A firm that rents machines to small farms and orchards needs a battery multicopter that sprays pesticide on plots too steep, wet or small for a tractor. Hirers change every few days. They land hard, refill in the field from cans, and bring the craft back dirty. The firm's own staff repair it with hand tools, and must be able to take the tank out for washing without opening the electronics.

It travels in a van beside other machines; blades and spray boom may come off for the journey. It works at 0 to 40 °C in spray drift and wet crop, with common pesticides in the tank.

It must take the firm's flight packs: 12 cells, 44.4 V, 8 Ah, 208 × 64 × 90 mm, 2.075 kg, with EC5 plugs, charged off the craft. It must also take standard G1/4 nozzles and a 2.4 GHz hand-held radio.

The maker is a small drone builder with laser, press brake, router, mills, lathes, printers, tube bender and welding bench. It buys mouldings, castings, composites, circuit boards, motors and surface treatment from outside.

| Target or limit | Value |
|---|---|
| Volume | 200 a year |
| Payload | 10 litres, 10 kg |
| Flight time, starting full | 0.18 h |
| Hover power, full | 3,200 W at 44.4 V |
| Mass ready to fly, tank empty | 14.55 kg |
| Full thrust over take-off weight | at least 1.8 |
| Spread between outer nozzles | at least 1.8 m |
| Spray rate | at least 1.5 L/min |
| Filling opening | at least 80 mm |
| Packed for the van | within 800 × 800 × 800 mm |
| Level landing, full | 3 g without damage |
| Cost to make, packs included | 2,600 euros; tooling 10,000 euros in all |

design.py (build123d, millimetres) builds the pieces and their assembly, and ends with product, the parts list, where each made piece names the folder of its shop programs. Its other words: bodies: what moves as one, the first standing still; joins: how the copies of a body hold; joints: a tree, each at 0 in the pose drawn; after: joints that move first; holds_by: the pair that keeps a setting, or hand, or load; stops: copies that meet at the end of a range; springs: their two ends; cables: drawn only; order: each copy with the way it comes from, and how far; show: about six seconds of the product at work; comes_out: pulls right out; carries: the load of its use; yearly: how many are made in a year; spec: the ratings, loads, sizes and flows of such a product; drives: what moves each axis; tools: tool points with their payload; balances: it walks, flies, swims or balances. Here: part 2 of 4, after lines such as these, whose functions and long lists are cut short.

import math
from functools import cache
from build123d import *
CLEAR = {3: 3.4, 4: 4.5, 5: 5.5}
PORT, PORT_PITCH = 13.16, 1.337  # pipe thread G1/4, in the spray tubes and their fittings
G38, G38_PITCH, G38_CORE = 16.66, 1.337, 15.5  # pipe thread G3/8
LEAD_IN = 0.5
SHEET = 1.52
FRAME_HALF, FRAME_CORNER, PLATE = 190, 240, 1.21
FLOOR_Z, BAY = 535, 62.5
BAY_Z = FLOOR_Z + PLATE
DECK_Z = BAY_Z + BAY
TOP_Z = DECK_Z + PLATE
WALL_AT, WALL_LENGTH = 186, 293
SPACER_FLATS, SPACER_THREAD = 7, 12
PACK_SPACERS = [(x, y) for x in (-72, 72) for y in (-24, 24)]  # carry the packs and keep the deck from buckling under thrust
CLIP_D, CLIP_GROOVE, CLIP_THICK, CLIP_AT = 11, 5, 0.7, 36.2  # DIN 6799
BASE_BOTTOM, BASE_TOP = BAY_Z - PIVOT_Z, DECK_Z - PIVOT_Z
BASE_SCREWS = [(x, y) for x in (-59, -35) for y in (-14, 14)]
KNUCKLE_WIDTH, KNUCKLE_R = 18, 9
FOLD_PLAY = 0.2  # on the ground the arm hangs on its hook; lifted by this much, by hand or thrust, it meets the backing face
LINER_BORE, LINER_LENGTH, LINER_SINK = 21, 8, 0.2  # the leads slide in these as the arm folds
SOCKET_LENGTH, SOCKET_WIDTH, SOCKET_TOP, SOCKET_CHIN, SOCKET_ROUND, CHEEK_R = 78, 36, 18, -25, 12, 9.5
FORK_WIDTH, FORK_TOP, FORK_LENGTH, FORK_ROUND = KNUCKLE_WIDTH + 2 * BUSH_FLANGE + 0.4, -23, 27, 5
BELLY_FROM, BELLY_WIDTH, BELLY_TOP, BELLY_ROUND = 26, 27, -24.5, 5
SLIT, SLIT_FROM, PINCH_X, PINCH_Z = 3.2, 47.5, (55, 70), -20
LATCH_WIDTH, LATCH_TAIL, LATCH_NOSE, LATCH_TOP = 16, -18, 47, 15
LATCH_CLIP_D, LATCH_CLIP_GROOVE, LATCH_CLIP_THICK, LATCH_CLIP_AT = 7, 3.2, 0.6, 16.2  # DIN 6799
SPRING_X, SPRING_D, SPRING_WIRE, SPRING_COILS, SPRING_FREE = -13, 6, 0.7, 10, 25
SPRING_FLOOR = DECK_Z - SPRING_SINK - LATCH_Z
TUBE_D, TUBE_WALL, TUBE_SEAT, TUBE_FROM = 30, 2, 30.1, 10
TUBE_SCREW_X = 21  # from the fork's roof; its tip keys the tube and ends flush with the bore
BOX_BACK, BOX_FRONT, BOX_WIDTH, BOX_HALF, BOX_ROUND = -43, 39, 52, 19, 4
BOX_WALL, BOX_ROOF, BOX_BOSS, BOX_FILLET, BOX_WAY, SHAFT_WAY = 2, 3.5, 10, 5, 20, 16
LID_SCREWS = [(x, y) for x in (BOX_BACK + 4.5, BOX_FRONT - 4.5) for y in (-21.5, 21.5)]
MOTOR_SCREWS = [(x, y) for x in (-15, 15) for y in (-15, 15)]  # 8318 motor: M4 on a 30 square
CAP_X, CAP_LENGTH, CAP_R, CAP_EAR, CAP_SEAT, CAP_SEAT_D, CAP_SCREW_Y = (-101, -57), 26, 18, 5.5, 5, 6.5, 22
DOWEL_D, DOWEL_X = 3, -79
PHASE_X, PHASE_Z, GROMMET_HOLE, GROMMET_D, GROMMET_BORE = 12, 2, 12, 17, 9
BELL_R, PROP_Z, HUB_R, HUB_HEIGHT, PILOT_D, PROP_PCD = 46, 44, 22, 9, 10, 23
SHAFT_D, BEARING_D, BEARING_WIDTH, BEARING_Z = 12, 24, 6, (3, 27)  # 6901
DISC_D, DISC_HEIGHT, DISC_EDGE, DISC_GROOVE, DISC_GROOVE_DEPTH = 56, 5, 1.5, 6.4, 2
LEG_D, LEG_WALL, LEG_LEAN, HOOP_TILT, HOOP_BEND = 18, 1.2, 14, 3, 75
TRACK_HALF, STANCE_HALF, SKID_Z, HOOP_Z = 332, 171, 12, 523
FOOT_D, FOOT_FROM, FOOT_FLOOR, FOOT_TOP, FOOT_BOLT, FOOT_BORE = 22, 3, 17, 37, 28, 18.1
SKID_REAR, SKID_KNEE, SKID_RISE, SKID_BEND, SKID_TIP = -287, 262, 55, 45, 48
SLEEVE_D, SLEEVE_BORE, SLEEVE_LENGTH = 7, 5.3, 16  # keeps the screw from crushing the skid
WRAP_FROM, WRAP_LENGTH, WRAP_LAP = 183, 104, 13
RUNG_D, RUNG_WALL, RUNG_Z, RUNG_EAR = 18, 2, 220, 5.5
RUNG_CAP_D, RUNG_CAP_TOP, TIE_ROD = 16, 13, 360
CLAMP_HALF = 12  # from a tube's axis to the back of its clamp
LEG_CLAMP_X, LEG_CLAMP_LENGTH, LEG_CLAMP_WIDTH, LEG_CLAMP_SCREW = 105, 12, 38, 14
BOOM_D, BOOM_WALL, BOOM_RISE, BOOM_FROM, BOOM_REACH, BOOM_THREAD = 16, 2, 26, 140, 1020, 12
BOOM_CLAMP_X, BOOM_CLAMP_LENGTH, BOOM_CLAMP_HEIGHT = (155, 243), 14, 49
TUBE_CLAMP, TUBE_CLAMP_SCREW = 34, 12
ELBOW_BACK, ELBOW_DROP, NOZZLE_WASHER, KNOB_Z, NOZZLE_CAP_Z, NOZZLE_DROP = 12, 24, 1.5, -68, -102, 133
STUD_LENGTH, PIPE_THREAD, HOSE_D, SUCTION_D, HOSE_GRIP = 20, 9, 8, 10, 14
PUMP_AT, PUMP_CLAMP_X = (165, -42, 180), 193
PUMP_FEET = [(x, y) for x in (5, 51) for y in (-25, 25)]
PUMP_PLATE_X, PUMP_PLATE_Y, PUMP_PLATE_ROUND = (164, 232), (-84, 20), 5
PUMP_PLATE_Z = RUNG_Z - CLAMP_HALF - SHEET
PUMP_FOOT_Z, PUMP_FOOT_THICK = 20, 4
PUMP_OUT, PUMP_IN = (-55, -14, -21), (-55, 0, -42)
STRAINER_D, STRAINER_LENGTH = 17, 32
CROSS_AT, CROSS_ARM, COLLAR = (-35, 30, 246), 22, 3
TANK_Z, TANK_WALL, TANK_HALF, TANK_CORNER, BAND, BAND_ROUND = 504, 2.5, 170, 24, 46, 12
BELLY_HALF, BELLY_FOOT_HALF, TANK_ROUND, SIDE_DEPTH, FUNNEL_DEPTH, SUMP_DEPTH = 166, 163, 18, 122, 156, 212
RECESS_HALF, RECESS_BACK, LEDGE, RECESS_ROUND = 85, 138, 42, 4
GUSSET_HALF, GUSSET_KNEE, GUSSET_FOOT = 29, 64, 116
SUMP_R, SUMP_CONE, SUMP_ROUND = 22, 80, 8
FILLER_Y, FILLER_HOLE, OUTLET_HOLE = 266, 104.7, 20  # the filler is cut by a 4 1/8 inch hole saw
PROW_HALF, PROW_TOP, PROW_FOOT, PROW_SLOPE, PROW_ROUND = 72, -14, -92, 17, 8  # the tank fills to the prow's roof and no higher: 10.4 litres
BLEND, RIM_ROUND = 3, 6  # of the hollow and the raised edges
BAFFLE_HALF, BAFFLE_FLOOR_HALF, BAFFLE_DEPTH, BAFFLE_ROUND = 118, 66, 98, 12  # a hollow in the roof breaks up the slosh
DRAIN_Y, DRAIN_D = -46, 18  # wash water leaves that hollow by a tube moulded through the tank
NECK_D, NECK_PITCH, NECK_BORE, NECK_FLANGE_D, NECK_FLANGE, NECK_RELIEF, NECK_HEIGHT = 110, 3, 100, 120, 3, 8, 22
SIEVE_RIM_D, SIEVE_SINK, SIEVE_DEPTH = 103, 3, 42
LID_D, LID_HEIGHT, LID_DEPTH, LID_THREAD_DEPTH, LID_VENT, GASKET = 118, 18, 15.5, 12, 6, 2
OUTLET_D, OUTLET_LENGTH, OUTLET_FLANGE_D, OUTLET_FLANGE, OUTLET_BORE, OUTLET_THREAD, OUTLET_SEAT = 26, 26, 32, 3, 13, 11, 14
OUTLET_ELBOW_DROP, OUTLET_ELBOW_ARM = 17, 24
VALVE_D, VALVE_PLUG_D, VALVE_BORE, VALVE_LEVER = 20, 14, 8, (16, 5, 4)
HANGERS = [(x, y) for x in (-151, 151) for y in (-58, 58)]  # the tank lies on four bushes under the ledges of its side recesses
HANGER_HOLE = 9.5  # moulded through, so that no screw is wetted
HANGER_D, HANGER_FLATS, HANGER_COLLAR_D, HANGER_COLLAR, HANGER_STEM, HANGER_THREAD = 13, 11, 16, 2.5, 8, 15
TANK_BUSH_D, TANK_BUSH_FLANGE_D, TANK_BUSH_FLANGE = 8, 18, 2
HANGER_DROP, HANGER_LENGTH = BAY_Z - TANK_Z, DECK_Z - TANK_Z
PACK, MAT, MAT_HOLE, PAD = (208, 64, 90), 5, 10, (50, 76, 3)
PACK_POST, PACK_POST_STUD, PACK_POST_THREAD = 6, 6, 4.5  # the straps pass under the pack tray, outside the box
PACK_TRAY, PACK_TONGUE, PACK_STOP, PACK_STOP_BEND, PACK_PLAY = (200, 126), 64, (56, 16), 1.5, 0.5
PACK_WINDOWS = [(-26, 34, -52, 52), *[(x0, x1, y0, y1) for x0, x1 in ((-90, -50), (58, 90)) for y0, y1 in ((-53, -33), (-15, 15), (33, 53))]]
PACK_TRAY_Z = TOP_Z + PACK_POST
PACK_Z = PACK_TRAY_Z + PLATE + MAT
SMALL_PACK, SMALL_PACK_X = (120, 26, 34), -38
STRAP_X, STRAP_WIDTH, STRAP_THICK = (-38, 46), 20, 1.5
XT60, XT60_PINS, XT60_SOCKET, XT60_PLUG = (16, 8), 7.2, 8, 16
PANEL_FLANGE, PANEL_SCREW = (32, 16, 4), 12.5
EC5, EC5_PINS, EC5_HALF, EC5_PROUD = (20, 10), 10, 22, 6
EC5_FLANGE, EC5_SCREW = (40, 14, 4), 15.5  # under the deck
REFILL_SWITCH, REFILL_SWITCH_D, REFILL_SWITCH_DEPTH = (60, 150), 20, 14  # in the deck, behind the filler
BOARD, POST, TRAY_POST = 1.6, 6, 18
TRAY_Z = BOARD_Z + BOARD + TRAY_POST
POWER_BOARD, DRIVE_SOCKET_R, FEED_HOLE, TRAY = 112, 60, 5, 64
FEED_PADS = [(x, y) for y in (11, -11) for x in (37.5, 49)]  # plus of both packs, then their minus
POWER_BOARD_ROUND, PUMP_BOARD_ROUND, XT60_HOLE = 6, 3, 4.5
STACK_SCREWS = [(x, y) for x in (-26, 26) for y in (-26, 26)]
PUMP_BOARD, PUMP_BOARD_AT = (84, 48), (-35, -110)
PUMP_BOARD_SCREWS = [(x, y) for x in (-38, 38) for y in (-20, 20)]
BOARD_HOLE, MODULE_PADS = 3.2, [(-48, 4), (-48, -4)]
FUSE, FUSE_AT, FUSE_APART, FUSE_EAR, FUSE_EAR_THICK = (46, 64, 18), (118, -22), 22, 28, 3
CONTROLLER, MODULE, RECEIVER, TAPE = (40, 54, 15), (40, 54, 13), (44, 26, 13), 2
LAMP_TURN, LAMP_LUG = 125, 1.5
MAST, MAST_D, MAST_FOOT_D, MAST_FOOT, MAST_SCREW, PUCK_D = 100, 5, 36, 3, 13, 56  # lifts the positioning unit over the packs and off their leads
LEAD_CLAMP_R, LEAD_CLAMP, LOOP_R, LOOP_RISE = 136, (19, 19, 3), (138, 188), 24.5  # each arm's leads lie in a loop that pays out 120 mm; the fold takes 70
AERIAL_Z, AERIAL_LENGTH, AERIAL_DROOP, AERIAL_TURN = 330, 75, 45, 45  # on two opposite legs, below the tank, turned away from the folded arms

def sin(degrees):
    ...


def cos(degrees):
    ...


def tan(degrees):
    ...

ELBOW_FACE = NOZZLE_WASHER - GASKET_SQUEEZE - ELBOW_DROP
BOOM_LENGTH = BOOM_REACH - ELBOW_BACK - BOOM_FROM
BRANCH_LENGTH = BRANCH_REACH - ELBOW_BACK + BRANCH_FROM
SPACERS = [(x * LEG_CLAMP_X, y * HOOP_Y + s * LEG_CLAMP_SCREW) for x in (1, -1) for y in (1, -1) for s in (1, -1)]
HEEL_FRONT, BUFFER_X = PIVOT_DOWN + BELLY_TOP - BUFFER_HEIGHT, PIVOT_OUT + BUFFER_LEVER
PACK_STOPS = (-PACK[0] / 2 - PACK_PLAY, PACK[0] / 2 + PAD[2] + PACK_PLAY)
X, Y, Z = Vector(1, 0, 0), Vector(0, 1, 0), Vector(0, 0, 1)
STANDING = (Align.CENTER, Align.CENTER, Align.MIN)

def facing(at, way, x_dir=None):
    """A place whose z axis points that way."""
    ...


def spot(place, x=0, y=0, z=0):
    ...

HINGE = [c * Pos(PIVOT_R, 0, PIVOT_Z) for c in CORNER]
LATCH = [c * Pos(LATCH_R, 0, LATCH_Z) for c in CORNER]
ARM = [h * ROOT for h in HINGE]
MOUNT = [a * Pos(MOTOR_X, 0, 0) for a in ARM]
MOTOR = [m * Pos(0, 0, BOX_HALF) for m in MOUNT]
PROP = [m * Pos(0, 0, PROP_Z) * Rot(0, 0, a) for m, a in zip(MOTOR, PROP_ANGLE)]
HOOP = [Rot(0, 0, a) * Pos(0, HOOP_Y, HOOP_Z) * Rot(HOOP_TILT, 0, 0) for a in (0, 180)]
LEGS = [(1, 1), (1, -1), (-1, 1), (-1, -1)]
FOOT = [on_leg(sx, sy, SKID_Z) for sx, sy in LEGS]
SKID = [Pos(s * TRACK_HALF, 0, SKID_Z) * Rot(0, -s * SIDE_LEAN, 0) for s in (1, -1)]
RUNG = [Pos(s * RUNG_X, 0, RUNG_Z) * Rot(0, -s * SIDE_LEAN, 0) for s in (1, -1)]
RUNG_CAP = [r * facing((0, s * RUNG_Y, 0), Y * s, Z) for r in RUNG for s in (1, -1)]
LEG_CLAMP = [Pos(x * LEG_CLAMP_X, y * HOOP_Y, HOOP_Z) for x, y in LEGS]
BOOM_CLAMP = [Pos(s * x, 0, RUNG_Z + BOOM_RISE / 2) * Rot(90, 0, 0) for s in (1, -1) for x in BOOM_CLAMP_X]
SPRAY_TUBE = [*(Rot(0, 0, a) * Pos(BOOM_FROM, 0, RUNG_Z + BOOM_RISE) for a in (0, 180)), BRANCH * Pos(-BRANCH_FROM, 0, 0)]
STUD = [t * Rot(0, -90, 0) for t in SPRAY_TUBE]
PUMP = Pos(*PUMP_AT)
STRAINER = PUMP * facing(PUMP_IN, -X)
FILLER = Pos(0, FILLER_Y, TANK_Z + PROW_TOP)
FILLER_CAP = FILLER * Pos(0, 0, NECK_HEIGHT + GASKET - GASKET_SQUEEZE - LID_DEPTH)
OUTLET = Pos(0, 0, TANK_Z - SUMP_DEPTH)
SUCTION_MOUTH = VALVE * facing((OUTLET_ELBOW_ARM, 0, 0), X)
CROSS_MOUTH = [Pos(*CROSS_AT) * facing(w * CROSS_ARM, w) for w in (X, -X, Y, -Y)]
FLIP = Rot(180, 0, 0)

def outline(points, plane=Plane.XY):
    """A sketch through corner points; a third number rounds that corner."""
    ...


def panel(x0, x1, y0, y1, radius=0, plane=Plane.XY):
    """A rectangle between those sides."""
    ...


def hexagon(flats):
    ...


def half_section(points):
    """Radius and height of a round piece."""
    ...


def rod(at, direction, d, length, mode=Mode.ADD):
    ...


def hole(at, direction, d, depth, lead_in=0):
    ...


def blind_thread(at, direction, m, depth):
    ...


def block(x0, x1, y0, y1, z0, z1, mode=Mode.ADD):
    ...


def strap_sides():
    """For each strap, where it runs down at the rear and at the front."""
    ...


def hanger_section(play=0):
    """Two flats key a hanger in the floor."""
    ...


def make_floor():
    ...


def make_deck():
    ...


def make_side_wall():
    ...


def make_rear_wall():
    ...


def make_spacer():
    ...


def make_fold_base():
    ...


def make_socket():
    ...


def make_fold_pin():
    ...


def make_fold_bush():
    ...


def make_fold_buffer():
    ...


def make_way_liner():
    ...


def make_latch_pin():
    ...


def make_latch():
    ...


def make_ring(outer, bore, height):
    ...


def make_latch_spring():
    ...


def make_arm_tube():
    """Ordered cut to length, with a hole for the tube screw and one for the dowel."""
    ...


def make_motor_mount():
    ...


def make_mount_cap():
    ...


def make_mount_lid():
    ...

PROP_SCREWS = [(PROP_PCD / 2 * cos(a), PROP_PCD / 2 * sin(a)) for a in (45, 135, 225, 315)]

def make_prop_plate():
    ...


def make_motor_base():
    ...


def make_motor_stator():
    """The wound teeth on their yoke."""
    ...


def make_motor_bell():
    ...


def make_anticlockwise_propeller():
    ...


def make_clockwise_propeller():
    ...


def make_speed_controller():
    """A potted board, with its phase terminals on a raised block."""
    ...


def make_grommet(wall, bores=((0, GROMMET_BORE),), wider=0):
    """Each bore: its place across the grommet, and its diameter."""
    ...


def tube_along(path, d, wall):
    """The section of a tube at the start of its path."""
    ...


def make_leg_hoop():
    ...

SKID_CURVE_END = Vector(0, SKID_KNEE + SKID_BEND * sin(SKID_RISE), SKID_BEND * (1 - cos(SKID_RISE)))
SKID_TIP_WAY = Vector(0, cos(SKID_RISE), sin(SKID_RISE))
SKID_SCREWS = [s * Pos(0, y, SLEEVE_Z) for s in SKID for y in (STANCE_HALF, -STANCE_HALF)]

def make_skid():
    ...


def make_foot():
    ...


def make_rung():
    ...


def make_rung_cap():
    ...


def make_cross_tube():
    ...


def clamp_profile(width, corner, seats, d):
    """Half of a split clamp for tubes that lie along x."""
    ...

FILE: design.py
# Profile, length and screw holes of each kind of clamp half
LEG_CLAMP_FORM = ((LEG_CLAMP_WIDTH, 1, [0], LEG_D), LEG_CLAMP_LENGTH, [(0, -LEG_CLAMP_SCREW), (0, LEG_CLAMP_SCREW)])
BOOM_CLAMP_FORM = ((BOOM_CLAMP_HEIGHT, 10, [-BOOM_RISE / 2, BOOM_RISE / 2], BOOM_D), BOOM_CLAMP_LENGTH, [(0, 0)])
TUBE_CLAMP_FORM = ((TUBE_CLAMP, 1, [0], BOOM_D), TUBE_CLAMP, [(x * TUBE_CLAMP_SCREW, y * TUBE_CLAMP_SCREW) for x, y in LEGS])


def clamp_half(profile, length, screws):
    with BuildPart() as clamp:
        extrude(clamp_profile(*profile), length / 2, both=True)
        for x, y in screws:
            hole((x, y, 0), Z, CLEAR[4], CLAMP_HALF)
    return clamp.part


def make_leg_clamp():
    return clamp_half(*LEG_CLAMP_FORM)


def make_boom_clamp():
    return clamp_half(*BOOM_CLAMP_FORM)


def make_tube_clamp():
    return clamp_half(*TUBE_CLAMP_FORM)


def wrap_section(length):
    """Grip tape, each turn lapping over the last."""
    laps = round(length / WRAP_LAP)
    ridge = [p for k in range(laps) for p in ((SKID_Z - 1.2, length * k / laps), (SKID_Z, length * (k + 0.85) / laps))]
    return outline([(LEG_D / 2, 0), *ridge, (SKID_Z - 1.2, length), (LEG_D / 2, length)])


def make_skid_wrap():
    with BuildPart() as wrap:
        revolve(wrap_section(WRAP_LENGTH), Axis.Y)
    return wrap.part


def make_tip_wrap():
    straight = SKID_KNEE - WRAP_FROM
    with BuildPart() as wrap:
        revolve(wrap_section(straight), Axis.Y)
        revolve(wrap.faces().sort_by(Axis.Y)[-1], Axis((0, straight, SKID_BEND), X), SKID_RISE)
    return wrap.part


def make_tube_plug():
    ribs = LEG_D / 2 - LEG_WALL + 0.04
    with BuildPart() as plug:
        revolve(half_section([(0, 5), (LEG_D / 2, 5, 3), (LEG_D / 2, 0), (ribs, 0), (ribs, -11), (ribs - 1, -12), (5, -12), (5, 1), (0, 1)]), Axis.Z)
    return plug.part


# ---------------------------------------------------------------- tank

def square(half, z, radius=0):
    return panel(-half, half, -half, half, radius, Plane.XY.offset(z))


def grown(sections, amount):
    """A body through the sections, grown all round so that its edges are rounded."""
    with BuildPart() as body:
        loft(sections, ruled=True)
        offset(amount=amount, kind=Kind.ARC)
    return body.part


def prow(inset):
    """A round nose that carries the filler clear of the frame; its floor drains into the tank."""
    half, root = PROW_HALF - inset, TANK_HALF - 40
    floor = Plane((0, TANK_HALF, PROW_FOOT), z_dir=(0, -sin(PROW_SLOPE), cos(PROW_SLOPE))).offset(inset)
    with BuildPart() as nose:
        with BuildSketch(Plane.XY.offset(PROW_TOP - inset)):
            SlotCenterPoint((0, (root + FILLER_Y) / 2), (0, FILLER_Y), 2 * half)
        extrude(amount=-SUMP_DEPTH)
        split(bisect_by=floor)
        fillet(nose.edges().filter_by(Axis.Z, reverse=True), PROW_ROUND - inset)
        split(bisect_by=Plane.XZ.offset(-root - 10), keep=Keep.BOTTOM)
    return nose.part


def recess(inset):
    """The room under the band in the tank's right side, with a gusset in its middle."""
    r, out, under = RECESS_ROUND, TANK_HALF, -FUNNEL_DEPTH
    lean = math.atan2(BELLY_HALF - RECESS_BACK, GUSSET_FOOT - GUSSET_KNEE)
    back, foot = RECESS_BACK + r, -GUSSET_FOOT - r * math.tan(lean / 2)
    under_gusset = [(back, under), (out, under), (out, foot + (out - back) / math.tan(lean)), (back, foot)]
    with BuildPart() as room:
        block(RECESS_BACK - inset, out + 30, GUSSET_HALF - inset, RECESS_HALF + inset, under - 30, inset - LEDGE)
        fillet(room.edges(), r + inset)
        mirror(about=Plane.XZ)
        add(grown([outline(under_gusset, Plane.XZ.offset(s * (GUSSET_HALF + 2 * r))) for s in (1, -1)], r + inset))
        fillet(room.edges(Select.NEW), RIM_ROUND - inset)
    return room.part


def tank_form(inset=0):
    """The tank's outside, or with an inset its inside."""
    band, corner, r = TANK_HALF - BAND_ROUND, TANK_CORNER - BAND_ROUND, TANK_ROUND
    with BuildPart() as form:
        add(grown([square(band, -BAND_ROUND, corner), square(band, BAND_ROUND - BAND, corner)], BAND_ROUND - inset))
        add(grown([square(BELLY_HALF - r, -r - 4), square(BELLY_FOOT_HALF - r, r - SIDE_DEPTH), square(15, r - FUNNEL_DEPTH)], r - inset))
        fillet(form.edges(Select.NEW), BLEND + inset)
        add(prow(inset))
        fillet(form.edges(Select.NEW), BLEND + inset)
        revolve(half_section([(0, inset - SUMP_DEPTH), (SUMP_R - inset * tan(22.5), inset - SUMP_DEPTH, SUMP_ROUND - inset),
                              (SUMP_R + SUMP_CONE - inset * math.sqrt(2), SUMP_CONE - SUMP_DEPTH), (0, SUMP_CONE - SUMP_DEPTH)]), Axis.Z)
        with Locations(*[Rot(0, 0, turn) for turn in (0, 180, 270)]):
            add(recess(inset), mode=Mode.SUBTRACT)
        fillet(form.edges(Select.NEW), RIM_ROUND - inset)
        add(grown([square(BAFFLE_HALF - BAFFLE_ROUND, BAFFLE_ROUND), square(BAFFLE_FLOOR_HALF - BAFFLE_ROUND, BAFFLE_ROUND - BAFFLE_DEPTH)], BAFFLE_ROUND + inset), mode=Mode.SUBTRACT)
        fillet(form.edges(Select.NEW), RIM_ROUND - inset)
        hole((0, DRAIN_Y, 0), -Z, DRAIN_D + 2 * inset, SUMP_DEPTH)
        fillet(form.edges(Select.NEW), RIM_ROUND - inset)
        for x, y in HANGERS:
            hole((x, y, 0), -Z, HANGER_HOLE + 2 * inset, LEDGE + 1)
    return form.part


def tank_holes():
    return [((0, FILLER_Y, PROW_TOP), -Z, FILLER_HOLE, 6), ((0, 0, -SUMP_DEPTH), Z, OUTLET_HOLE, 6)]


def make_tank():
    with BuildPart() as tank:
        add(tank_form())
        add(tank_form(TANK_WALL), mode=Mode.SUBTRACT)
        for drilled in tank_holes():
            hole(*drilled)
    return tank.part


def make_filler_neck():
    """Spin-welded into the tank; a step in its mouth carries the sieve."""
    r, spigot, relief = NECK_D / 2, FILLER_HOLE / 2 - 0.15, NECK_D / 2 - 1.5
    with BuildPart() as neck:
        revolve(half_section([(NECK_BORE / 2, -TANK_WALL), (spigot, -TANK_WALL), (spigot, 0), (NECK_FLANGE_D / 2, 0), (NECK_FLANGE_D / 2, NECK_FLANGE),
                              (relief, NECK_FLANGE), (relief, NECK_RELIEF), (r, NECK_RELIEF), (r, NECK_HEIGHT), (NECK_BORE / 2, NECK_HEIGHT)]), Axis.Z)
        hole((0, 0, NECK_HEIGHT), -Z, SIEVE_RIM_D + 0.5, SIEVE_SINK)
    return neck.part


def make_filler_sieve():
    top, foot, wall = NECK_BORE / 2 - 1, NECK_BORE / 2 - 7, 1
    with BuildPart() as sieve:
        revolve(half_section([(0, -SIEVE_DEPTH), (foot, -SIEVE_DEPTH), (top, 0), (SIEVE_RIM_D / 2, 0), (SIEVE_RIM_D / 2, 2), (top - wall, 2),
                              (foot - wall, wall - SIEVE_DEPTH), (0, wall - SIEVE_DEPTH)]), Axis.Z)
        with Locations((0, 0, -SIEVE_DEPTH / 2)), PolarLocations(foot, 8):
            Box(20, 26, SIEVE_DEPTH - 10, mode=Mode.SUBTRACT)
    return sieve.part


def make_filler_cap():
    """Ribbed, with a seat for the vent valve."""
    with BuildPart() as cap:
        rod((0, 0, 0), Z, LID_D, LID_HEIGHT)
        fillet(cap.edges().sort_by(Axis.Z)[-1], 2)
        with PolarLocations(LID_D / 2, 12):
            Cylinder(2.5, LID_DEPTH, align=STANDING)
        hole((0, 0, 0), Z, NECK_D, LID_DEPTH)
        hole((0, 0, 0), Z, LID_VENT, LID_HEIGHT)
    return cap.part


def make_vent_valve():
    """A duckbill lets air in as the tank empties; the umbrella lifts if the tank warms up."""
    r, roof = LID_VENT / 2, LID_DEPTH - LID_HEIGHT
    with BuildPart() as valve:
        revolve(half_section([(1, 1.5), (2 * r, 0.6), (2 * r, 0), (r, 0), (r, roof), (r + 0.6, roof), (r - 0.8, roof - 2), (1, roof - 8), (0, roof - 8), (0, roof - 6), (1, roof - 2)]), Axis.Z)
    return valve.part


def make_cap_gasket():
    return make_ring(NECK_D, NECK_BORE, GASKET)


def make_tank_outlet():
    """Spin-welded into the sump; G3/8 for the elbow."""
    spigot = OUTLET_HOLE / 2 - 0.05
    with BuildPart() as outlet:
        revolve(half_section([(0, TANK_WALL), (spigot, TANK_WALL), (spigot, 0), (OUTLET_FLANGE_D / 2, 0), (OUTLET_FLANGE_D / 2, -OUTLET_FLANGE),
                              (OUTLET_D / 2, -OUTLET_FLANGE), (OUTLET_D / 2, 1 - OUTLET_LENGTH), (OUTLET_D / 2 - 1, -OUTLET_LENGTH), (0, -OUTLET_LENGTH)]), Axis.Z)
        for d, depth in ((OUTLET_BORE, OUTLET_LENGTH + TANK_WALL), (G38_CORE, OUTLET_SEAT), (G38, OUTLET_THREAD)):
            hole((0, 0, -OUTLET_LENGTH), Z, d, depth)
    return outlet.part


def make_strainer():
    """Its stem pushes into the pump's inlet, and comes out by hand for rinsing."""
    with BuildPart() as strainer:
        rod((0, 0, -HOSE_GRIP), Z, SUCTION_D, HOSE_GRIP + COLLAR)
        rod((0, 0, COLLAR), Z, STRAINER_D, STRAINER_LENGTH - COLLAR)
        fillet(strainer.edges().filter_by(GeomType.CIRCLE).filter_by(lambda e: e.radius > SUCTION_D / 2 + 1), 2)
        hole((0, 0, -HOSE_GRIP), Z, SUCTION_D - 2.5, HOSE_GRIP + STRAINER_LENGTH)
        hole((0, 0, COLLAR + 2), Z, STRAINER_D - 4, STRAINER_LENGTH - HOSE_GRIP - COLLAR - 4)
        hole((0, 0, STRAINER_LENGTH), -Z, SUCTION_D, HOSE_GRIP)
    return strainer.part


def make_hanger():
    """Hangs through the floor by its collar, and is screwed to the deck."""
    with BuildPart() as hanger:
        rod((0, 0, 0), Z, HANGER_D, HANGER_DROP)
        chamfer(hanger.edges().sort_by(Axis.Z)[0], LEAD_IN)
        extrude(hanger_section(), HANGER_DROP, Z, mode=Mode.INTERSECT)
        rod((0, 0, HANGER_DROP), Z, HANGER_COLLAR_D, HANGER_COLLAR)
        rod((0, 0, HANGER_DROP), Z, HANGER_STEM, BAY)
        blind_thread((0, 0, 0), Z, 5, HANGER_THREAD)
        blind_thread((0, 0, HANGER_LENGTH), -Z, 4, SPACER_THREAD)
    return hanger.part


def make_tank_bush():
    """Its flange carries the tank's ledge; its shank takes the screw's grip off the plastic."""
    with BuildPart() as bush:
        rod((0, 0, 0), Z, TANK_BUSH_D, LEDGE)
        chamfer(bush.edges().sort_by(Axis.Z)[-1], LEAD_IN)
        rod((0, 0, 0), -Z, TANK_BUSH_FLANGE_D, TANK_BUSH_FLANGE)
        hole((0, 0, LEDGE), -Z, CLEAR[5], LEDGE + TANK_BUSH_FLANGE)
    return bush.part


# ---------------------------------------------------------------- spray gear

def spray_tube(length):
    """Carries the liquid itself; G1/4 in both ends."""
    with BuildPart() as tube:
        rod((0, 0, 0), X, BOOM_D, length)
        hole((0, 0, 0), X, BOOM_D - 2 * BOOM_WALL, length)
        hole((0, 0, 0), X, PORT, BOOM_THREAD)
        hole((length, 0, 0), -X, PORT, BOOM_THREAD)
    return tube.part


def make_boom():
    return spray_tube(BOOM_LENGTH)


def make_branch():
    return spray_tube(BRANCH_LENGTH)


def make_pump_plate():
    with BuildPart() as plate:
        with BuildSketch():
            add(panel(*PUMP_PLATE_X, *PUMP_PLATE_Y, PUMP_PLATE_ROUND))
            with Locations(*[(PUMP_CLAMP_X + x, y) for x, y in TUBE_CLAMP_FORM[2]], *[(PUMP_AT[0] + x, PUMP_AT[1] + y) for x, y in PUMP_FEET]):
                Circle(CLEAR[4] / 2, mode=Mode.SUBTRACT)
        extrude(amount=SHEET)
    return plate.part


def make_pump_motor():
    with BuildPart() as motor:
        rod((0, 0, 0), X, 36, 57)
        fillet(motor.edges().sort_by(Axis.X)[-1], 1)
        rod((57, 0, 0), X, 12, 4)
        for x in sorted({x for x, _ in PUMP_FEET}):
            block(x - 5, x + 5, -30, 30, PUMP_FOOT_Z, PUMP_FOOT_Z + PUMP_FOOT_THICK)
            block(x - 4, x + 4, -8, 8, 15, PUMP_FOOT_Z)
        hole((4, 0, 0), X, 25, 50)
        hole((0, 0, 0), X, 5, 59)
        for x, y in PUMP_FEET:
            hole((x, y, PUMP_FOOT_Z), Z, CLEAR[4], PUMP_FOOT_THICK)
    return motor.part


def make_pump_rotor():
    """Shaft, armature, commutator and eccentric."""
    with BuildPart() as rotor:
        rod((-14, 0, 0), X, 4.96, 72)
        rod((4.1, 0, 0), X, 9, 49.8)
        rod((10, 0, 0), X, 24, 30)
        rod((43, 0, 0), X, 12, 8)
        rod((-14, 0, 1.5), X, 19, 7)
    return rotor.part


def make_pump_head():
    """Push-in ports that meet in the valve chamber; diaphragm and valves."""
    with BuildPart() as head:
        extrude(panel(-25, 25, -27, 24, 12, Plane.YZ), 45, -X)
        fillet(head.faces().sort_by(Axis.X)[0].edges(), 3)
        block(-40, -22, -8, 8, PUMP_IN[2], -20)
        for port, d in ((PUMP_OUT, HOSE_D), (PUMP_IN, SUCTION_D)):
            rod(port, X, d + 7, 34)
        hole((0, 0, 0), -X, 34, 17)
        hole((-24, 0, -3), -X, 42, 10)
        for port, d in ((PUMP_OUT, HOSE_D), (PUMP_IN, SUCTION_D)):
            hole(port, X, d, HOSE_GRIP)
            hole(port, X, d - 2, 30)
        hole((-29, 0, PUMP_IN[2]), Z, 7, 22)
    return head.part


def make_pressure_switch():
    with BuildPart() as switch:
        extrude(panel(-15, 15, -12, 17, 3, Plane.YZ.offset(-45)), 28, -X)
        block(-70, -48, -9, 9, 17, 22)
    return switch.part


def make_hose_stud():
    """Push-in stud, G1/4."""
    with BuildPart() as stud:
        with BuildSketch():
            RegularPolygon(8, 6, major_radius=False)
        extrude(amount=7)
        rod((0, 0, 0), Z, 14, STUD_LENGTH)
        rod((0, 0, 0), -Z, PORT, PIPE_THREAD)
        hole((0, 0, STUD_LENGTH), -Z, HOSE_D, HOSE_GRIP)
        hole((0, 0, STUD_LENGTH), -Z, HOSE_D - 2, STUD_LENGTH + PIPE_THREAD)
    return stud.part


def make_outlet_elbow():
    """Push-in swivel angle valve, G3/8 with its captive seal; two lugs stop its lever."""
    half, (_, lever, thick) = VALVE_D / 2, VALVE_LEVER
    with BuildPart() as elbow:
        extrude(hexagon(VALVE_D).moved(Pos(0, 0, OUTLET_ELBOW_DROP)), 6, -Z)
        rod((0, 0, OUTLET_ELBOW_DROP), Z, G38, PIPE_THREAD)
        rod((0, 0, 0), Z, 19, OUTLET_ELBOW_DROP)
        rod((0, -half, 0), Y, VALVE_D, VALVE_D)
        rod((0, 0, 0), X, 18, OUTLET_ELBOW_ARM)
        block(5.5, 8.5, -half - thick, -half, -lever, -lever / 2)
        block(-lever, -lever / 2, -half - thick, -half, 5.5, 8.5)
        hole((0, -half, 0), Y, VALVE_PLUG_D, VALVE_D - 2)
        hole((0, 0, 0), Z, VALVE_BORE, OUTLET_ELBOW_DROP + PIPE_THREAD)
        hole((0, 0, 0), X, VALVE_BORE, OUTLET_ELBOW_ARM)
        hole((OUTLET_ELBOW_ARM, 0, 0), -X, SUCTION_D, HOSE_GRIP)
    return elbow.part


def make_valve_plug():
    """Open with its lever along the hose; a quarter turn up shuts the tank off, so that the strainer can be pulled. Its seals are left out"""
    half, (length, width, thick) = VALVE_D / 2, VALVE_LEVER
    with BuildPart() as plug:
        rod((0, -half, 0), Y, VALVE_PLUG_D - 0.06, VALVE_D - 2)
        rod((0, -half, 0), -Y, 2 * width, thick)
        block(0, length, -half - thick, -half - 0.2, -width / 2, width / 2)
        Sphere(VALVE_BORE / 2 + 0.25, mode=Mode.SUBTRACT)
        for port in (X, Z):
            hole((0, 0, 0), port, VALVE_BORE, VALVE_PLUG_D / 2)
    return plug.part


def make_hose_cross():
    with BuildPart() as cross:
        Box(17, 17, 17)
        fillet(cross.edges(), 2)
        for w in (X, -X, Y, -Y):
            rod(w * 8, w, 14, CROSS_ARM - 8)
        Box(8, 8, 8, mode=Mode.SUBTRACT)
        for w in (X, -X, Y, -Y):
            hole(w * 3, w, HOSE_D - 2, CROSS_ARM)
            hole(w * CROSS_ARM, -w, HOSE_D, HOSE_GRIP)
    return cross.part


def bends(points):
    """The widest bend at each corner of a run: where it starts and ends, each with its direction."""
    legs = [b - a for a, b in zip(points, points[1:])]
    reach = [leg.length * (0.9 if k in (0, len(legs) - 1) else 0.49) for k, leg in enumerate(legs)]
    out = []
    for k, corner in enumerate(points[1:-1]):
        before, after, t = legs[k].normalized(), legs[k + 1].normalized(), min(reach[k], reach[k + 1])
        out.append(((corner - before * t, before), (corner + after * t, after)))
    return out


def hose(d, start, leave, via, arrive, end):
    """A hose from one push-in mouth to another, led round corner points."""
    run = [spot(start, z=COLLAR), spot(start, z=leave), *map(Vector, via), spot(end, z=arrive), spot(end, z=COLLAR)]
    with BuildLine() as path:
        last = spot(start, z=-HOSE_GRIP)
        for (a, heading), (b, _) in bends(run):
            Line(last, a)
            TangentArc(a, b, tangent=heading)
            last = b
        Line(last, spot(end, z=-HOSE_GRIP))
    with BuildPart() as tube:
        sweep(tube_along(path.wire(), d, 1.25), path.wire())
    return tube.part


def make_suction_hose():
    return hose(SUCTION_D, SUCTION_MOUTH, 36, [], 37, STRAINER * Pos(0, 0, STRAINER_LENGTH))


def make_pressure_hose():
    return hose(HOSE_D, PUMP * facing(PUMP_OUT, -X), 32, [(30, -82, 168), (-14, -74, 228)], 40, CROSS_MOUTH[3])


def make_boom_hose(k):
    """From the cross to the right boom, the left boom or the branch."""
    leave, via, arrive = [(24, [(52, 48, 256)], 24), (18, [], 18), (30, [], 34)][k]
    return hose(HOSE_D, CROSS_MOUTH[k], leave, via, arrive, STUD[k] * Pos(0, 0, STUD_LENGTH))


def make_nozzle_elbow():
    """G1/4 male and female; its lower face squeezes the nozzle's washer."""
    with BuildPart() as elbow:
        rod((0, 0, ELBOW_FACE), Z, 19, 10 - ELBOW_FACE)
        fillet(elbow.edges().sort_by(Axis.Z)[-1], 3)
        rod((0, 0, 0), -X, 17, ELBOW_BACK)
        rod((0, 0, 0), -X, PORT, ELBOW_BACK + PIPE_THREAD)
        hole((0, 0, 4), -Z, 8, ELBOW_DROP + 4)
        hole((0, 0, 0), -X, 7, ELBOW_BACK + PIPE_THREAD)
        hole((0, 0, -ELBOW_DROP), Z, PORT, PIPE_THREAD + 2)
    return elbow.part


def make_nozzle_body():
    top = -ELBOW_DROP
    with BuildPart() as body:
        revolve(half_section([(0, top + PIPE_THREAD), (PORT / 2, top + PIPE_THREAD), (PORT / 2, top), (11.5, top), (11.5, top - 9), (9.5, top - 11),
                              (9.5, NOZZLE_CAP_Z - 14), (0, NOZZLE_CAP_Z - 14)]), Axis.Z)
        block(-16, 16, -2.5, 2.5, top - 8, top - 2)
        rod((0, 0, KNOB_Z + 16), Z, 21, 3)
        rod((0, 0, KNOB_Z), X, 18, 14)
        rod((11, 0, KNOB_Z), X, 26, 19)
        hole((0, 0, top + PIPE_THREAD), -Z, 6, NOZZLE_DROP)
    return body.part


def make_valve_knob():
    """Holds the anti-drip diaphragm and its spring."""
    with BuildPart() as knob:
        rod((0, 0, 0), Z, 33, 20)
        fillet(knob.edges().sort_by(Axis.Z)[-1], 6)
        with PolarLocations(17.5, 10):
            Cylinder(2, 13, align=STANDING, mode=Mode.SUBTRACT)
        hole((0, 0, 0), Z, 26, 12)
    return knob.part


def make_red_knob():
    """The left nozzle has a smaller one, on the end of its valve."""
    with BuildPart() as knob:
        rod((0, 0, 0), Z, 24, 11)
        fillet(knob.edges().sort_by(Axis.Z)[-1], 4)
    return knob.part


def make_nozzle_cap():
    with BuildPart() as cap:
        revolve(half_section([(9.5, 0), (16, 0, 2), (16, -14, 8), (10, -27), (6, -27), (6, -17), (9.5, -17)]), Axis.Z)
        for s in (1, -1):
            extrude(outline([(s * 13, -1), (s * 20, -1, 2), (s * 20, -10, 4), (s * 11, -21)], Plane.YZ), 2, both=True)
    return cap.part


def make_nozzle_tip():
    """It lies in a round seat, and is turned to the boom before the cap is locked. Its fan spreads along y."""
    end = -NOZZLE_DROP - NOZZLE_CAP_Z
    with BuildPart() as tip:
        revolve(half_section([(3, -14), (9.5, -14), (9.5, -17), (6, -17), (6, end, 2), (0.6, end), (0.6, end + 3), (3, end + 6)]), Axis.Z)
        block(-0.8, 0.8, -7, 7, end, end + 1.5, Mode.SUBTRACT)
    return tip.part


# ---------------------------------------------------------------- packs and electrics

def make_case(size, radius=3):
    """A pack or a cased unit, standing on z = 0."""
    with BuildPart() as case:
        Box(*size, align=STANDING)
        fillet(case.edges().filter_by(Axis.X), radius)
    return case.part


def make_pad(length, width, thick, radius=3):
    with BuildPart() as pad:
        extrude(panel(-length / 2, length / 2, -width / 2, width / 2, radius), thick, Z)
    return pad.part


def pack_windows():
    with BuildSketch() as sketch:
        add([panel(*window, 4) for window in PACK_WINDOWS])
    return sketch.sketch


def pack_tray_blank(left, right):
    """The tray in the flat, with its two stops drawn out to these ends."""
    with BuildSketch() as sketch:
        RectangleRounded(*PACK_TRAY, 6)
        add(panel(left, right, -PACK_STOP[0] / 2, PACK_STOP[0] / 2))
        add(panel(SMALL_PACK_X - PACK_TONGUE / 2, SMALL_PACK_X + PACK_TONGUE / 2, -PACK_TRAY[1] / 2 - SMALL_PACK[1], 0, 6))
        add(pack_windows(), mode=Mode.SUBTRACT)
        with Locations(*PACK_SPACERS):
            Circle(CLEAR[4] / 2, mode=Mode.SUBTRACT)
    return sketch.sketch


def make_pack_tray():
    """Its ends are bent up to stop the packs."""
    (width, height), r = PACK_STOP, PACK_STOP_BEND
    with BuildPart() as tray:
        extrude(pack_tray_blank(PACK_STOPS[0] + r + 1, PACK_STOPS[1] - r - 1), PLATE, Z)
        for x, s in zip(PACK_STOPS, (-1, 1)):
            foot = x - s * (r + 1)
            extrude(outline([(foot, 0), (x + s * PLATE, 0, r + PLATE), (x + s * PLATE, height), (x, height), (x, PLATE, r), (foot, PLATE)], Plane.XZ), width / 2, both=True)
    return tray.part


def make_pack_post():
    with BuildPart() as post:
        extrude(hexagon(SPACER_FLATS), PACK_POST)
        rod((0, 0, 0), -Z, 4, PACK_POST_STUD)
        hole((0, 0, PACK_POST), -Z, 4, PACK_POST_THREAD)
    return post.part


def make_pack_mat():
    with BuildPart() as mat:
        with BuildSketch():
            RectangleRounded(*PACK_TRAY, 6)
            add(pack_windows(), mode=Mode.SUBTRACT)
            with Locations(*PACK_SPACERS):
                Circle(MAT_HOLE / 2, mode=Mode.SUBTRACT)
        extrude(amount=MAT)
    return mat.part


def make_end_pad():
    return make_pad(*PAD, radius=8)


def make_strap(k):
    rear, front = strap_sides()[k]
    top, under = PACK_Z + PACK[2], PACK_TRAY_Z
    shoulder = [(-PACK[1], top, 5)] if k else [(-PACK[1] + 1, top, 5), (rear, under + PLATE + TAPE + SMALL_PACK[2], 5)]
    inside = outline([(rear, under, 0.8), (front, under, 0.8), (front, top, 5), *shoulder])
    with BuildPart() as strap:
        with BuildSketch(Plane.YZ):
            offset(inside, STRAP_THICK)
            add(inside, mode=Mode.SUBTRACT)
        extrude(amount=STRAP_WIDTH / 2, both=True)
    return strap.part


def xt60_outline(less=0, z=0):
    """XT60: plus lies at the square end, on +x, and minus at the chamfered one."""
    x, y = XT60[0] / 2 - less, XT60[1] / 2 - less
    return outline([(x, y, 1), (2.5 - x, y), (-x, y - 2.5), (-x, 2.5 - y), (2.5 - x, -y), (x, -y, 1)], Plane.XY.offset(z))


def make_drive_socket():
    with BuildPart() as socket:
        extrude(xt60_outline(), XT60_SOCKET, Z)
        extrude(xt60_outline(1, XT60_SOCKET), 7, -Z, mode=Mode.SUBTRACT)
    return socket.part


def make_xt60_plug():
    with BuildPart() as plug:
        extrude(xt60_outline(), XT60_PLUG, Z)
        extrude(xt60_outline(0.98), 6.5, -Z)
    return plug.part


def make_panel_socket():
    with BuildPart() as socket:
        extrude(panel(-PANEL_FLANGE[0] / 2, PANEL_FLANGE[0] / 2, -PANEL_FLANGE[1] / 2, PANEL_FLANGE[1] / 2, 4), PANEL_FLANGE[2], Z)
        extrude(xt60_outline(), 12, -Z)
        extrude(xt60_outline(1, PANEL_FLANGE[2]), 7, -Z, mode=Mode.SUBTRACT)
        for x in (-PANEL_SCREW, PANEL_SCREW):
            hole((x, 0, 0), Z, 3, PANEL_FLANGE[2])
    return socket.part


def make_ec5(plug):
    with BuildPart() as half:
        with BuildSketch():
            SlotOverall(*EC5)
        extrude(amount=EC5_HALF if plug else -EC5_HALF)
        with BuildSketch(), GridLocations(EC5_PINS, 0, 2, 1):
            Circle(3.5)
        extrude(amount=-10, mode=Mode.ADD if plug else Mode.SUBTRACT)
    return half.part


def make_ec5_panel_socket():
    top = Plane.XY.offset(-EC5_PROUD - PLATE)
    with BuildPart() as socket:
        extrude(panel(-EC5_FLANGE[0] / 2, EC5_FLANGE[0] / 2, -EC5_FLANGE[1] / 2, EC5_FLANGE[1] / 2, 4, top), EC5_FLANGE[2], -Z)
        with BuildSketch():
            SlotOverall(*EC5)
        extrude(amount=-EC5_HALF)
        for x in (-EC5_PINS / 2, EC5_PINS / 2):
            hole((x, 0, 0), -Z, 7, 10)
        for x in (-EC5_SCREW, EC5_SCREW):
            hole(top.origin + X * x, -Z, 3, EC5_FLANGE[2])
    return socket.part


def make_main_fuse():
    """The holder of both packs' fuses, with its lid on."""
    with BuildPart() as holder:
        extrude(panel(-FUSE[0] / 2, FUSE[0] / 2, -FUSE[1] / 2, FUSE[1] / 2, 4), FUSE[2], Z)
        extrude(panel(-FUSE_EAR - 5, FUSE_EAR + 5, -6, 6, 3), FUSE_EAR_THICK, Z)
        for x in (-FUSE_EAR, FUSE_EAR):
            hole((x, 0, 0), Z, CLEAR[3], FUSE_EAR_THICK)
    return holder.part


def make_board_post():
    with BuildPart() as post:
        with BuildSketch():
            RegularPolygon(5.5 / 2, 6, major_radius=False)
            Circle(3 / 2, mode=Mode.SUBTRACT)
        extrude(amount=POST)
    return post.part


def make_balance_plug(width):
    with BuildPart() as plug:
        Box(16, width, 7, align=STANDING)
        with Locations((0, 0, 7)), GridLocations(0, width - 8, 1, 2):
            Box(12, 1.5, 2)
    return plug.part


def make_lead_clamp():
    """A tie on a mount takes the pull of an arm's three leads off their plugs."""
    foot = LEAD_CLAMP[2]
    with BuildPart() as clamp:
        add(make_pad(*LEAD_CLAMP))
        extrude(panel(-6.8, 6.8, 1, foot + 5, 2, Plane.YZ), 1.8, both=True)
        extrude(panel(-5.6, 5.6, foot, foot + 4, 1, Plane.YZ), 2, both=True, mode=Mode.SUBTRACT)
    return clamp.part

def make_power_board():
    with BuildPart() as board:
        with BuildSketch():
            RectangleRounded(POWER_BOARD, POWER_BOARD, POWER_BOARD_ROUND)
            with Locations(*STACK_SCREWS):
                Circle(BOARD_HOLE / 2, mode=Mode.SUBTRACT)
            with Locations(*FEED_PADS):
                Circle(FEED_HOLE / 2, mode=Mode.SUBTRACT)
            with PolarLocations(DRIVE_SOCKET_R, 4, 45), GridLocations(0, XT60_PINS, 1, 2):
                Circle(XT60_HOLE / 2, mode=Mode.SUBTRACT)
        extrude(amount=BOARD)
    return board.part


def make_pump_board():
    with BuildPart() as board:
        with BuildSketch():
            RectangleRounded(*PUMP_BOARD, PUMP_BOARD_ROUND)
            with Locations(*PUMP_BOARD_SCREWS):
                Circle(BOARD_HOLE / 2, mode=Mode.SUBTRACT)
        extrude(amount=BOARD)
    return board.part


def make_controller_tray():
    with BuildPart() as tray:
        with BuildSketch():
            RectangleRounded(TRAY, TRAY, 6)
            with Locations(*STACK_SCREWS):
                Circle(CLEAR[3] / 2, mode=Mode.SUBTRACT)
        extrude(amount=PLATE)
    return tray.part


def make_mast():
    """Foot, carbon rod and plate."""
    with BuildPart() as mast:
        revolve(half_section([(0, 0), (MAST_FOOT_D / 2, 0), (MAST_FOOT_D / 2, MAST_FOOT), (5, MAST_FOOT), (5, 16), (MAST_D / 2, 16), (MAST_D / 2, MAST - 12),
                              (5, MAST - 12), (5, MAST - 2), (MAST_FOOT_D / 2, MAST - 2), (MAST_FOOT_D / 2, MAST), (0, MAST)]), Axis.Z)
        for x in (-MAST_SCREW, MAST_SCREW):
            hole((x, 0, 0), Z, CLEAR[3], MAST_FOOT)
    return mast.part


def make_gps_puck():
    with BuildPart() as puck:
        revolve(half_section([(0, 0), (PUCK_D / 2, 0), (PUCK_D / 2, 12, 8), (0, 15)]), Axis.Z)
    return puck.part


def make_refill_switch():
    """Snaps into the deck; its rocker lies under a rubber cap."""
    with BuildPart() as switch:
        rod((0, 0, 0), -Z, REFILL_SWITCH_D - 0.04, REFILL_SWITCH_DEPTH)
        rod((0, 0, 0), Z, REFILL_SWITCH_D + 3, 2)
        extrude(outline([(-7, 1), (7, 1), (7, 2.5), (0, 3), (-7, 6)], Plane.XZ), 5, both=True)
    return switch.part


def make_status_lamp():
    """Two ears of its lug straddle the leg."""
    ear = LEG_D / 2 + 0.05
    with BuildPart() as lamp:
        extrude(panel(-7, 40, -7, 7, 6), LAMP_LUG, Z)
        extrude(panel(28, 56, -10, 10, 4), 10, Z)
        with Locations(Rot(0, 0, -LAMP_TURN)):
            block(-5, 5, -ear - LAMP_LUG, ear + LAMP_LUG, -RUNG_CAP_TOP - 2, LAMP_LUG)
            block(-5, 5, -ear, ear, -RUNG_CAP_TOP - 2, 0, Mode.SUBTRACT)
        hole((0, 0, 0), Z, CLEAR[4], LAMP_LUG)
    return lamp.part


TIED_LEAD = LEG_D / 2 + 1.6  # a lead's middle from the axis of the leg that it is tied to


def make_cable_tie():
    with BuildPart() as tie:
        with BuildSketch():
            for more, mode in ((1, Mode.ADD), (0, Mode.SUBTRACT)):
                Circle(LEG_D / 2 + more, mode=mode)
                with Locations((-TIED_LEAD + 1, 0)):
                    RectangleRounded(5.2 + 2 * more, 6.8 + 2 * more, 1 + more, mode=mode)
                if more:
                    with Locations((LEG_D / 2 + 1.5, 0)):
                        Rectangle(3, 5)
        extrude(amount=2.4, both=True)
    return tie.part


def make_aerial():
    """A dipole on a stalk, which its tie holds off the leg."""
    with BuildPart() as aerial:
        add(make_cable_tie())
        rod((LEG_D / 2 + 2, 0, 0), (cos(AERIAL_TURN), sin(AERIAL_TURN), -tan(AERIAL_DROOP)), 3, AERIAL_LENGTH)
    return aerial.part


# ---------------------------------------------------------------- standard parts

BUTTON_HEAD = {3: (5.7, 1.65, 2), 4: (7.6, 2.2, 2.5), 5: (9.5, 2.75, 3)}  # ISO 7380: across, high, key
CAP_HEAD = {4: (7, 4, 3), 5: (8.5, 5, 4)}  # ISO 4762
LOCK_NUT = {3: (5.5, 2.4, 4), 4: (7, 3.2, 5)}  # ISO 10511: flats, hexagon, height


@cache
def make_screw(m, length, button=True):
    across, high, key = (BUTTON_HEAD if button else CAP_HEAD)[m]
    crown = [(across / 2, high * 0.15), (across * 0.45, high * 0.42), (key * 0.62, high)] if button else [(across / 2, high * 0.9), (across * 0.45, high)]
    with BuildPart() as screw:
        revolve(half_section([(0, -length), (m * 0.38, -length), (m / 2, m * 0.12 - length), (m / 2, 0), (across / 2, 0), *crown, (0, high)]), Axis.Z)
        with BuildSketch(Plane.XY.offset(high)):
            RegularPolygon(key / 2, 6, major_radius=False)
        extrude(amount=-high * 0.55, mode=Mode.SUBTRACT)
    return screw.part


@cache
def make_lock_nut(m):
    flats, body, height = LOCK_NUT[m]
    with BuildPart() as nut:
        extrude(hexagon(flats), body)
        rod((0, 0, 0), Z, flats * 0.9, height)
        hole((0, 0, 0), Z, m, height)
    return nut.part


def make_dowel(d, length):
    with BuildPart() as dowel:
        rod((0, 0, 0), Z, d, length)
        chamfer(dowel.edges().filter_by(GeomType.CIRCLE), d / 10)
    return dowel.part


def make_tie_rod():
    with BuildPart() as tie:
        rod((0, 0, 0), -Z, 4, TIE_ROD)
    return tie.part


def make_e_clip(d, groove, thick):
    with BuildPart() as clip:
        rod((0, 0, 0), Z, d, thick)
        hole((0, 0, 0), Z, groove, thick)
        block(0, d, -0.42 * groove, 0.42 * groove, 0, thick, Mode.SUBTRACT)
    return clip.part


# ---------------------------------------------------------------- the whole

def two_ways(place):
    """Both halves of a split clamp."""
    return [place, place * FLIP]


def at_holes(place, holes, z, down=False):
    return [place * Pos(x, y, z) * (FLIP if down else Pos()) for x, y in holes]


WORLD = Pos()
PUMP_BOARD_PLACE = Pos(*PUMP_BOARD_AT, 0)
SMALL_PACK_PLACE = Pos(SMALL_PACK_X, -PACK[1] - SMALL_PACK[1] / 2, PACK_TRAY_Z + PLATE)
CONTROLLER_Z = TRAY_Z + PLATE + TAPE
RECEIVER_Z = CONTROLLER_Z + CONTROLLER[2]
NUT_END = RUNG_CAP_TOP + LAMP_LUG

if __name__ == "__main__":
    side_wall, spacer, base, socket, latch, spring = make_side_wall(), make_spacer(), make_fold_base(), make_socket(), make_latch(), make_latch_spring()
    fold_pin, clip, bush, buffer, liner = make_fold_pin(), make_e_clip(CLIP_D, CLIP_GROOVE, CLIP_THICK), make_fold_bush(), make_fold_buffer(), make_way_liner()
    latch_pin, latch_clip, dowel = make_latch_pin(), make_e_clip(LATCH_CLIP_D, LATCH_CLIP_GROOVE, LATCH_CLIP_THICK), make_dowel(DOWEL_D, 6)
    arm_tube, mount, cap, lid, esc, prop_plate = make_arm_tube(), make_motor_mount(), make_mount_cap(), make_mount_lid(), make_speed_controller(), make_prop_plate()
    motor_base, stator, bell = make_motor_base(), make_motor_stator(), make_motor_bell()
    outer_ring, inner_ring = make_ring(BEARING_D, 18.2, BEARING_WIDTH), make_ring(18, SHAFT_D, BEARING_WIDTH)
    anticlockwise, clockwise = make_anticlockwise_propeller(), make_clockwise_propeller()
    phase_grommet, grommet = make_grommet(BOX_WALL), make_grommet(PLATE)
    hoop, skid, foot, rung, rung_cap, tie_rod = make_leg_hoop(), make_skid(), make_foot(), make_rung(), make_rung_cap(), make_tie_rod()
    leg_clamp, boom_clamp, tube_clamp, sleeve = make_leg_clamp(), make_boom_clamp(), make_tube_clamp(), make_ring(SLEEVE_D, SLEEVE_BORE, SLEEVE_LENGTH)
    wrap, tip_wrap, plug, hanger, tank_bush = make_skid_wrap(), make_tip_wrap(), make_tube_plug(), make_hanger(), make_tank_bush()
    boom, stud, elbow, nozzle, knob, nozzle_cap, tip = make_boom(), make_hose_stud(), make_nozzle_elbow(), make_nozzle_body(), make_valve_knob(), make_nozzle_cap(), make_nozzle_tip()
    collar, pump_foot = make_ring(15, HOSE_D, COLLAR), make_ring(10, CLEAR[4], PUMP_PLATE_Z - PUMP_AT[2] - PUMP_FOOT_Z - PUMP_FOOT_THICK)
    pack, end_pad, balance_plug, cable_tie = make_case(PACK, 5), make_end_pad(), make_balance_plug(22), make_cable_tie()
    drive_socket, xt60_plug, panel_socket, ec5_plug = make_drive_socket(), make_xt60_plug(), make_panel_socket(), make_ec5(True)
    post, tray_post, pack_post = make_board_post(), make_ring(7, BOARD_HOLE, TRAY_POST), make_pack_post()
    lead_clamp, aerial, nozzle_washer = make_lead_clamp(), make_aerial(), make_ring(20, PORT + 0.1, NOZZLE_WASHER)
    assembly = Compound(children=[
        Pos(0, 0, FLOOR_Z) * make_floor(),  # Floor-1
        Pos(0, 0, DECK_Z) * make_deck(),  # Deck-1
        *[Rot(0, 0, a) * Pos(0, PLATE / 2 - WALL_AT, BAY_Z + BAY / 2) * Rot(90, 0, 0) * side_wall for a in (90, 180, 270)],  # Side wall
        Pos(0, PLATE / 2 - WALL_AT, BAY_Z + BAY / 2) * Rot(90, 0, 0) * make_rear_wall(),  # Rear wall-1
        *[p * spacer for p in at_holes(WORLD, SPACERS + PACK_SPACERS, BAY_Z)],  # Spacer
        *[h * base for h in HINGE],  # Fold base
        *[p * make_screw(4, 8) for h in HINGE for p in at_holes(h, BASE_SCREWS, BASE_BOTTOM - PLATE, True)],  # Floor screw
        *[p * make_screw(4, 8) for p in at_holes(WORLD, PACK_SPACERS, FLOOR_Z, True)],  # Floor screw
        *[p * make_screw(4, 8) for h in HINGE for p in at_holes(h, BASE_SCREWS, BASE_TOP + PLATE)],  # Deck screw
        *[p * make_screw(4, 8) for p in at_holes(WORLD, SPACERS + HANGERS, TOP_Z)],  # Deck screw
        *[h * facing((0, -SOCKET_WIDTH / 2, 0), -Y) * fold_pin for h in HINGE],  # Fold pin
        *[h * facing((0, CLIP_AT - SOCKET_WIDTH / 2 + 0.02, 0), Y, Z) * clip for h in HINGE],  # Fold clip
        *[h * facing((0, s * KNUCKLE_WIDTH / 2, 0), Y * s) * bush for h in HINGE for s in (1, -1)],  # Fold bush
        *[a * facing((BUFFER_X, 0, BELLY_TOP), -Z) * buffer for a in ARM],  # Fold buffer
        *[a * facing((x, 0, 0), out) * liner for x, out in ((-FOLD_PLAY - LINER_SINK, -X), (LINER_SINK, X)) for a in ARM],  # Way liner
        *[p * latch for p in LATCH[:2]],  # Red latch
        *[p * latch for p in LATCH[2:]],  # Black latch
        *[p * facing((0, -LATCH_WIDTH / 2, 0), -Y) * latch_pin for p in LATCH],  # Latch pin
        *[p * facing((0, LATCH_CLIP_AT - LATCH_WIDTH / 2 + 0.02, 0), Y, -Z) * latch_clip for p in LATCH],  # Latch clip
        *[p * Pos(SPRING_X, 0, SPRING_FLOOR) * spring for p in LATCH],  # Latch spring
        *[a * socket for a in ARM[:2]],  # Red socket
        *[a * socket for a in ARM[2:]],  # Black socket
        *[a * facing((x, -SOCKET_WIDTH / 2, PINCH_Z), -Y) * make_screw(4, 35) for a in ARM for x in PINCH_X],  # Pinch screw
        *[a * facing((TUBE_SCREW_X, 0, FORK_TOP), -Z) * make_screw(4, 10) for a in ARM],  # Tube screw
        *[a * Pos(TUBE_FROM, 0, 0) * arm_tube for a in ARM],  # Arm tube
        *[m * mount for m in MOUNT[:2]],  # Red mount
        *[m * mount for m in MOUNT[2:]],  # Black mount
        *[m * Pos(x, 0, 0) * cap for m in MOUNT[:2] for x in CAP_X],  # Red mount cap
        *[m * Pos(x, 0, 0) * cap for m in MOUNT[2:] for x in CAP_X],  # Black mount cap
        *[m * Pos(x, s * CAP_SCREW_Y, CAP_SEAT) * make_screw(3, 12) for m in MOUNT for x in CAP_X for s in (1, -1)],  # Cap screw
        *[m * Pos(DOWEL_X, 0, -BOX_HALF) * dowel for m in MOUNT],  # Tube dowel
        *[m * Pos(0, 0, -BOX_HALF - SHEET) * lid for m in MOUNT[:2]],  # Red mount lid
        *[m * Pos(0, 0, -BOX_HALF - SHEET) * lid for m in MOUNT[2:]],  # Black mount lid
        *[p * make_screw(3, 8) for m in MOUNT for p in at_holes(m, LID_SCREWS, -BOX_HALF - SHEET, True)],  # Lid screw
        *[m * Pos(0, 0, -BOX_HALF) * esc for m in MOUNT],  # Speed controller
        *[m * facing((PHASE_X, BOX_WIDTH / 2 - BOX_WALL, PHASE_Z), Y) * phase_grommet for m in MOUNT],  # Phase grommet
        *[m * motor_base for m in MOTOR],  # Motor base
        *[m * stator for m in MOTOR],  # Motor stator
        *[m * Pos(0, 0, z) * outer_ring for m in MOTOR for z in BEARING_Z],  # Motor bearing outer ring
        *[m * Pos(0, 0, z) * inner_ring for m in MOTOR for z in BEARING_Z],  # Motor bearing inner ring
        *[m * bell for m in MOTOR],  # Motor bell
        *[p * make_screw(4, 10, False) for m in MOTOR for p in at_holes(m, MOTOR_SCREWS, -BOX_ROOF, True)],  # Motor screw
        *[p * anticlockwise for p in PROP[::2]],  # Anticlockwise propeller
        *[p * clockwise for p in PROP[1::2]],  # Clockwise propeller
        *[p * Pos(0, 0, HUB_HEIGHT) * prop_plate for p in PROP],  # Propeller plate
        *[q * make_screw(3, 20) for p in PROP for q in at_holes(p, PROP_SCREWS, HUB_HEIGHT + DISC_HEIGHT - DISC_GROOVE_DEPTH)],  # Propeller screw
        *[h * hoop for h in HOOP],  # Leg hoop
        *[q * leg_clamp for p in LEG_CLAMP for q in two_ways(p)],  # Leg clamp
        *[p * make_screw(4, 35) for p in at_holes(WORLD, SPACERS, HOOP_Z - CLAMP_HALF, True)],  # Leg clamp screw
        *[f * foot for f in FOOT],  # Foot
        *[f * facing((-FOOT_D / 2, 0, FOOT_BOLT), -X) * make_screw(4, 30) for f in FOOT],  # Foot bolt
        *[f * facing((FOOT_D / 2, 0, FOOT_BOLT), X) * make_lock_nut(4) for f in FOOT],  # Foot nut
        *[s * skid for s in SKID],  # Skid
        *[p * sleeve for p in SKID_SCREWS],  # Skid sleeve
        *[p * FLIP * make_screw(5, 25) for p in SKID_SCREWS],  # Skid screw
        *[s * Pos(0, y, 0) * wrap for s in SKID for y in (SKID_REAR, -WRAP_LENGTH / 2)],  # Skid wrap
        *[s * Pos(0, WRAP_FROM, 0) * tip_wrap for s in SKID],  # Tip wrap
        *[s * facing(at, out) * plug for s in SKID for at, out in (((0, SKID_REAR, 0), -Y), (SKID_CURVE_END + SKID_TIP_WAY * SKID_TIP, SKID_TIP_WAY))],  # Tube plug
        *[r * rung for r in RUNG],  # Rung
        Pos(0, 0, RUNG_Z) * make_cross_tube(),  # Cross tube-1
        *[p * rung_cap for p in RUNG_CAP],  # Rung cap
        *[r * facing((0, TIE_ROD / 2, 0), Y) * tie_rod for r in RUNG],  # Tie rod
        *[p * Pos(0, 0, z) * make_lock_nut(4) for p, z in zip(RUNG_CAP, (RUNG_CAP_TOP,) * 3 + (NUT_END,))],  # Rod nut
        Pos(0, 0, TANK_Z) * make_tank(),  # Tank-1
        FILLER * make_filler_neck(),  # Filler neck-1
        FILLER * Pos(0, 0, NECK_HEIGHT - SIEVE_SINK) * make_filler_sieve(),  # Filler sieve-1
        FILLER_CAP * make_filler_cap(),  # Filler cap-1
        FILLER_CAP * Pos(0, 0, LID_DEPTH - GASKET) * make_cap_gasket(),  # Cap gasket-1
        FILLER_CAP * Pos(0, 0, LID_HEIGHT) * make_vent_valve(),  # Vent valve-1
        OUTLET * make_tank_outlet(),  # Tank outlet-1
        STRAINER * make_strainer(),  # Strainer-1
        *[p * hanger for p in at_holes(WORLD, HANGERS, TANK_Z)],  # Hanger
        *[p * tank_bush for p in at_holes(WORLD, HANGERS, TANK_Z - LEDGE)],  # Tank bush
        *[p * make_screw(5, 55, False) for p in at_holes(WORLD, HANGERS, TANK_Z - LEDGE - TANK_BUSH_FLANGE, True)],  # Hanger screw
        *[t * boom for t in SPRAY_TUBE[:2]],  # Boom
        SPRAY_TUBE[2] * make_branch(),  # Branch-1
        *[q * boom_clamp for p in BOOM_CLAMP for q in two_ways(p)],  # Boom clamp
        *[p * Pos(0, 0, CLAMP_HALF) * make_screw(4, 30) for p in BOOM_CLAMP],  # Boom clamp screw
        *[p * Pos(0, 0, -CLAMP_HALF) * FLIP * make_lock_nut(4) for p in BOOM_CLAMP],  # Boom clamp nut
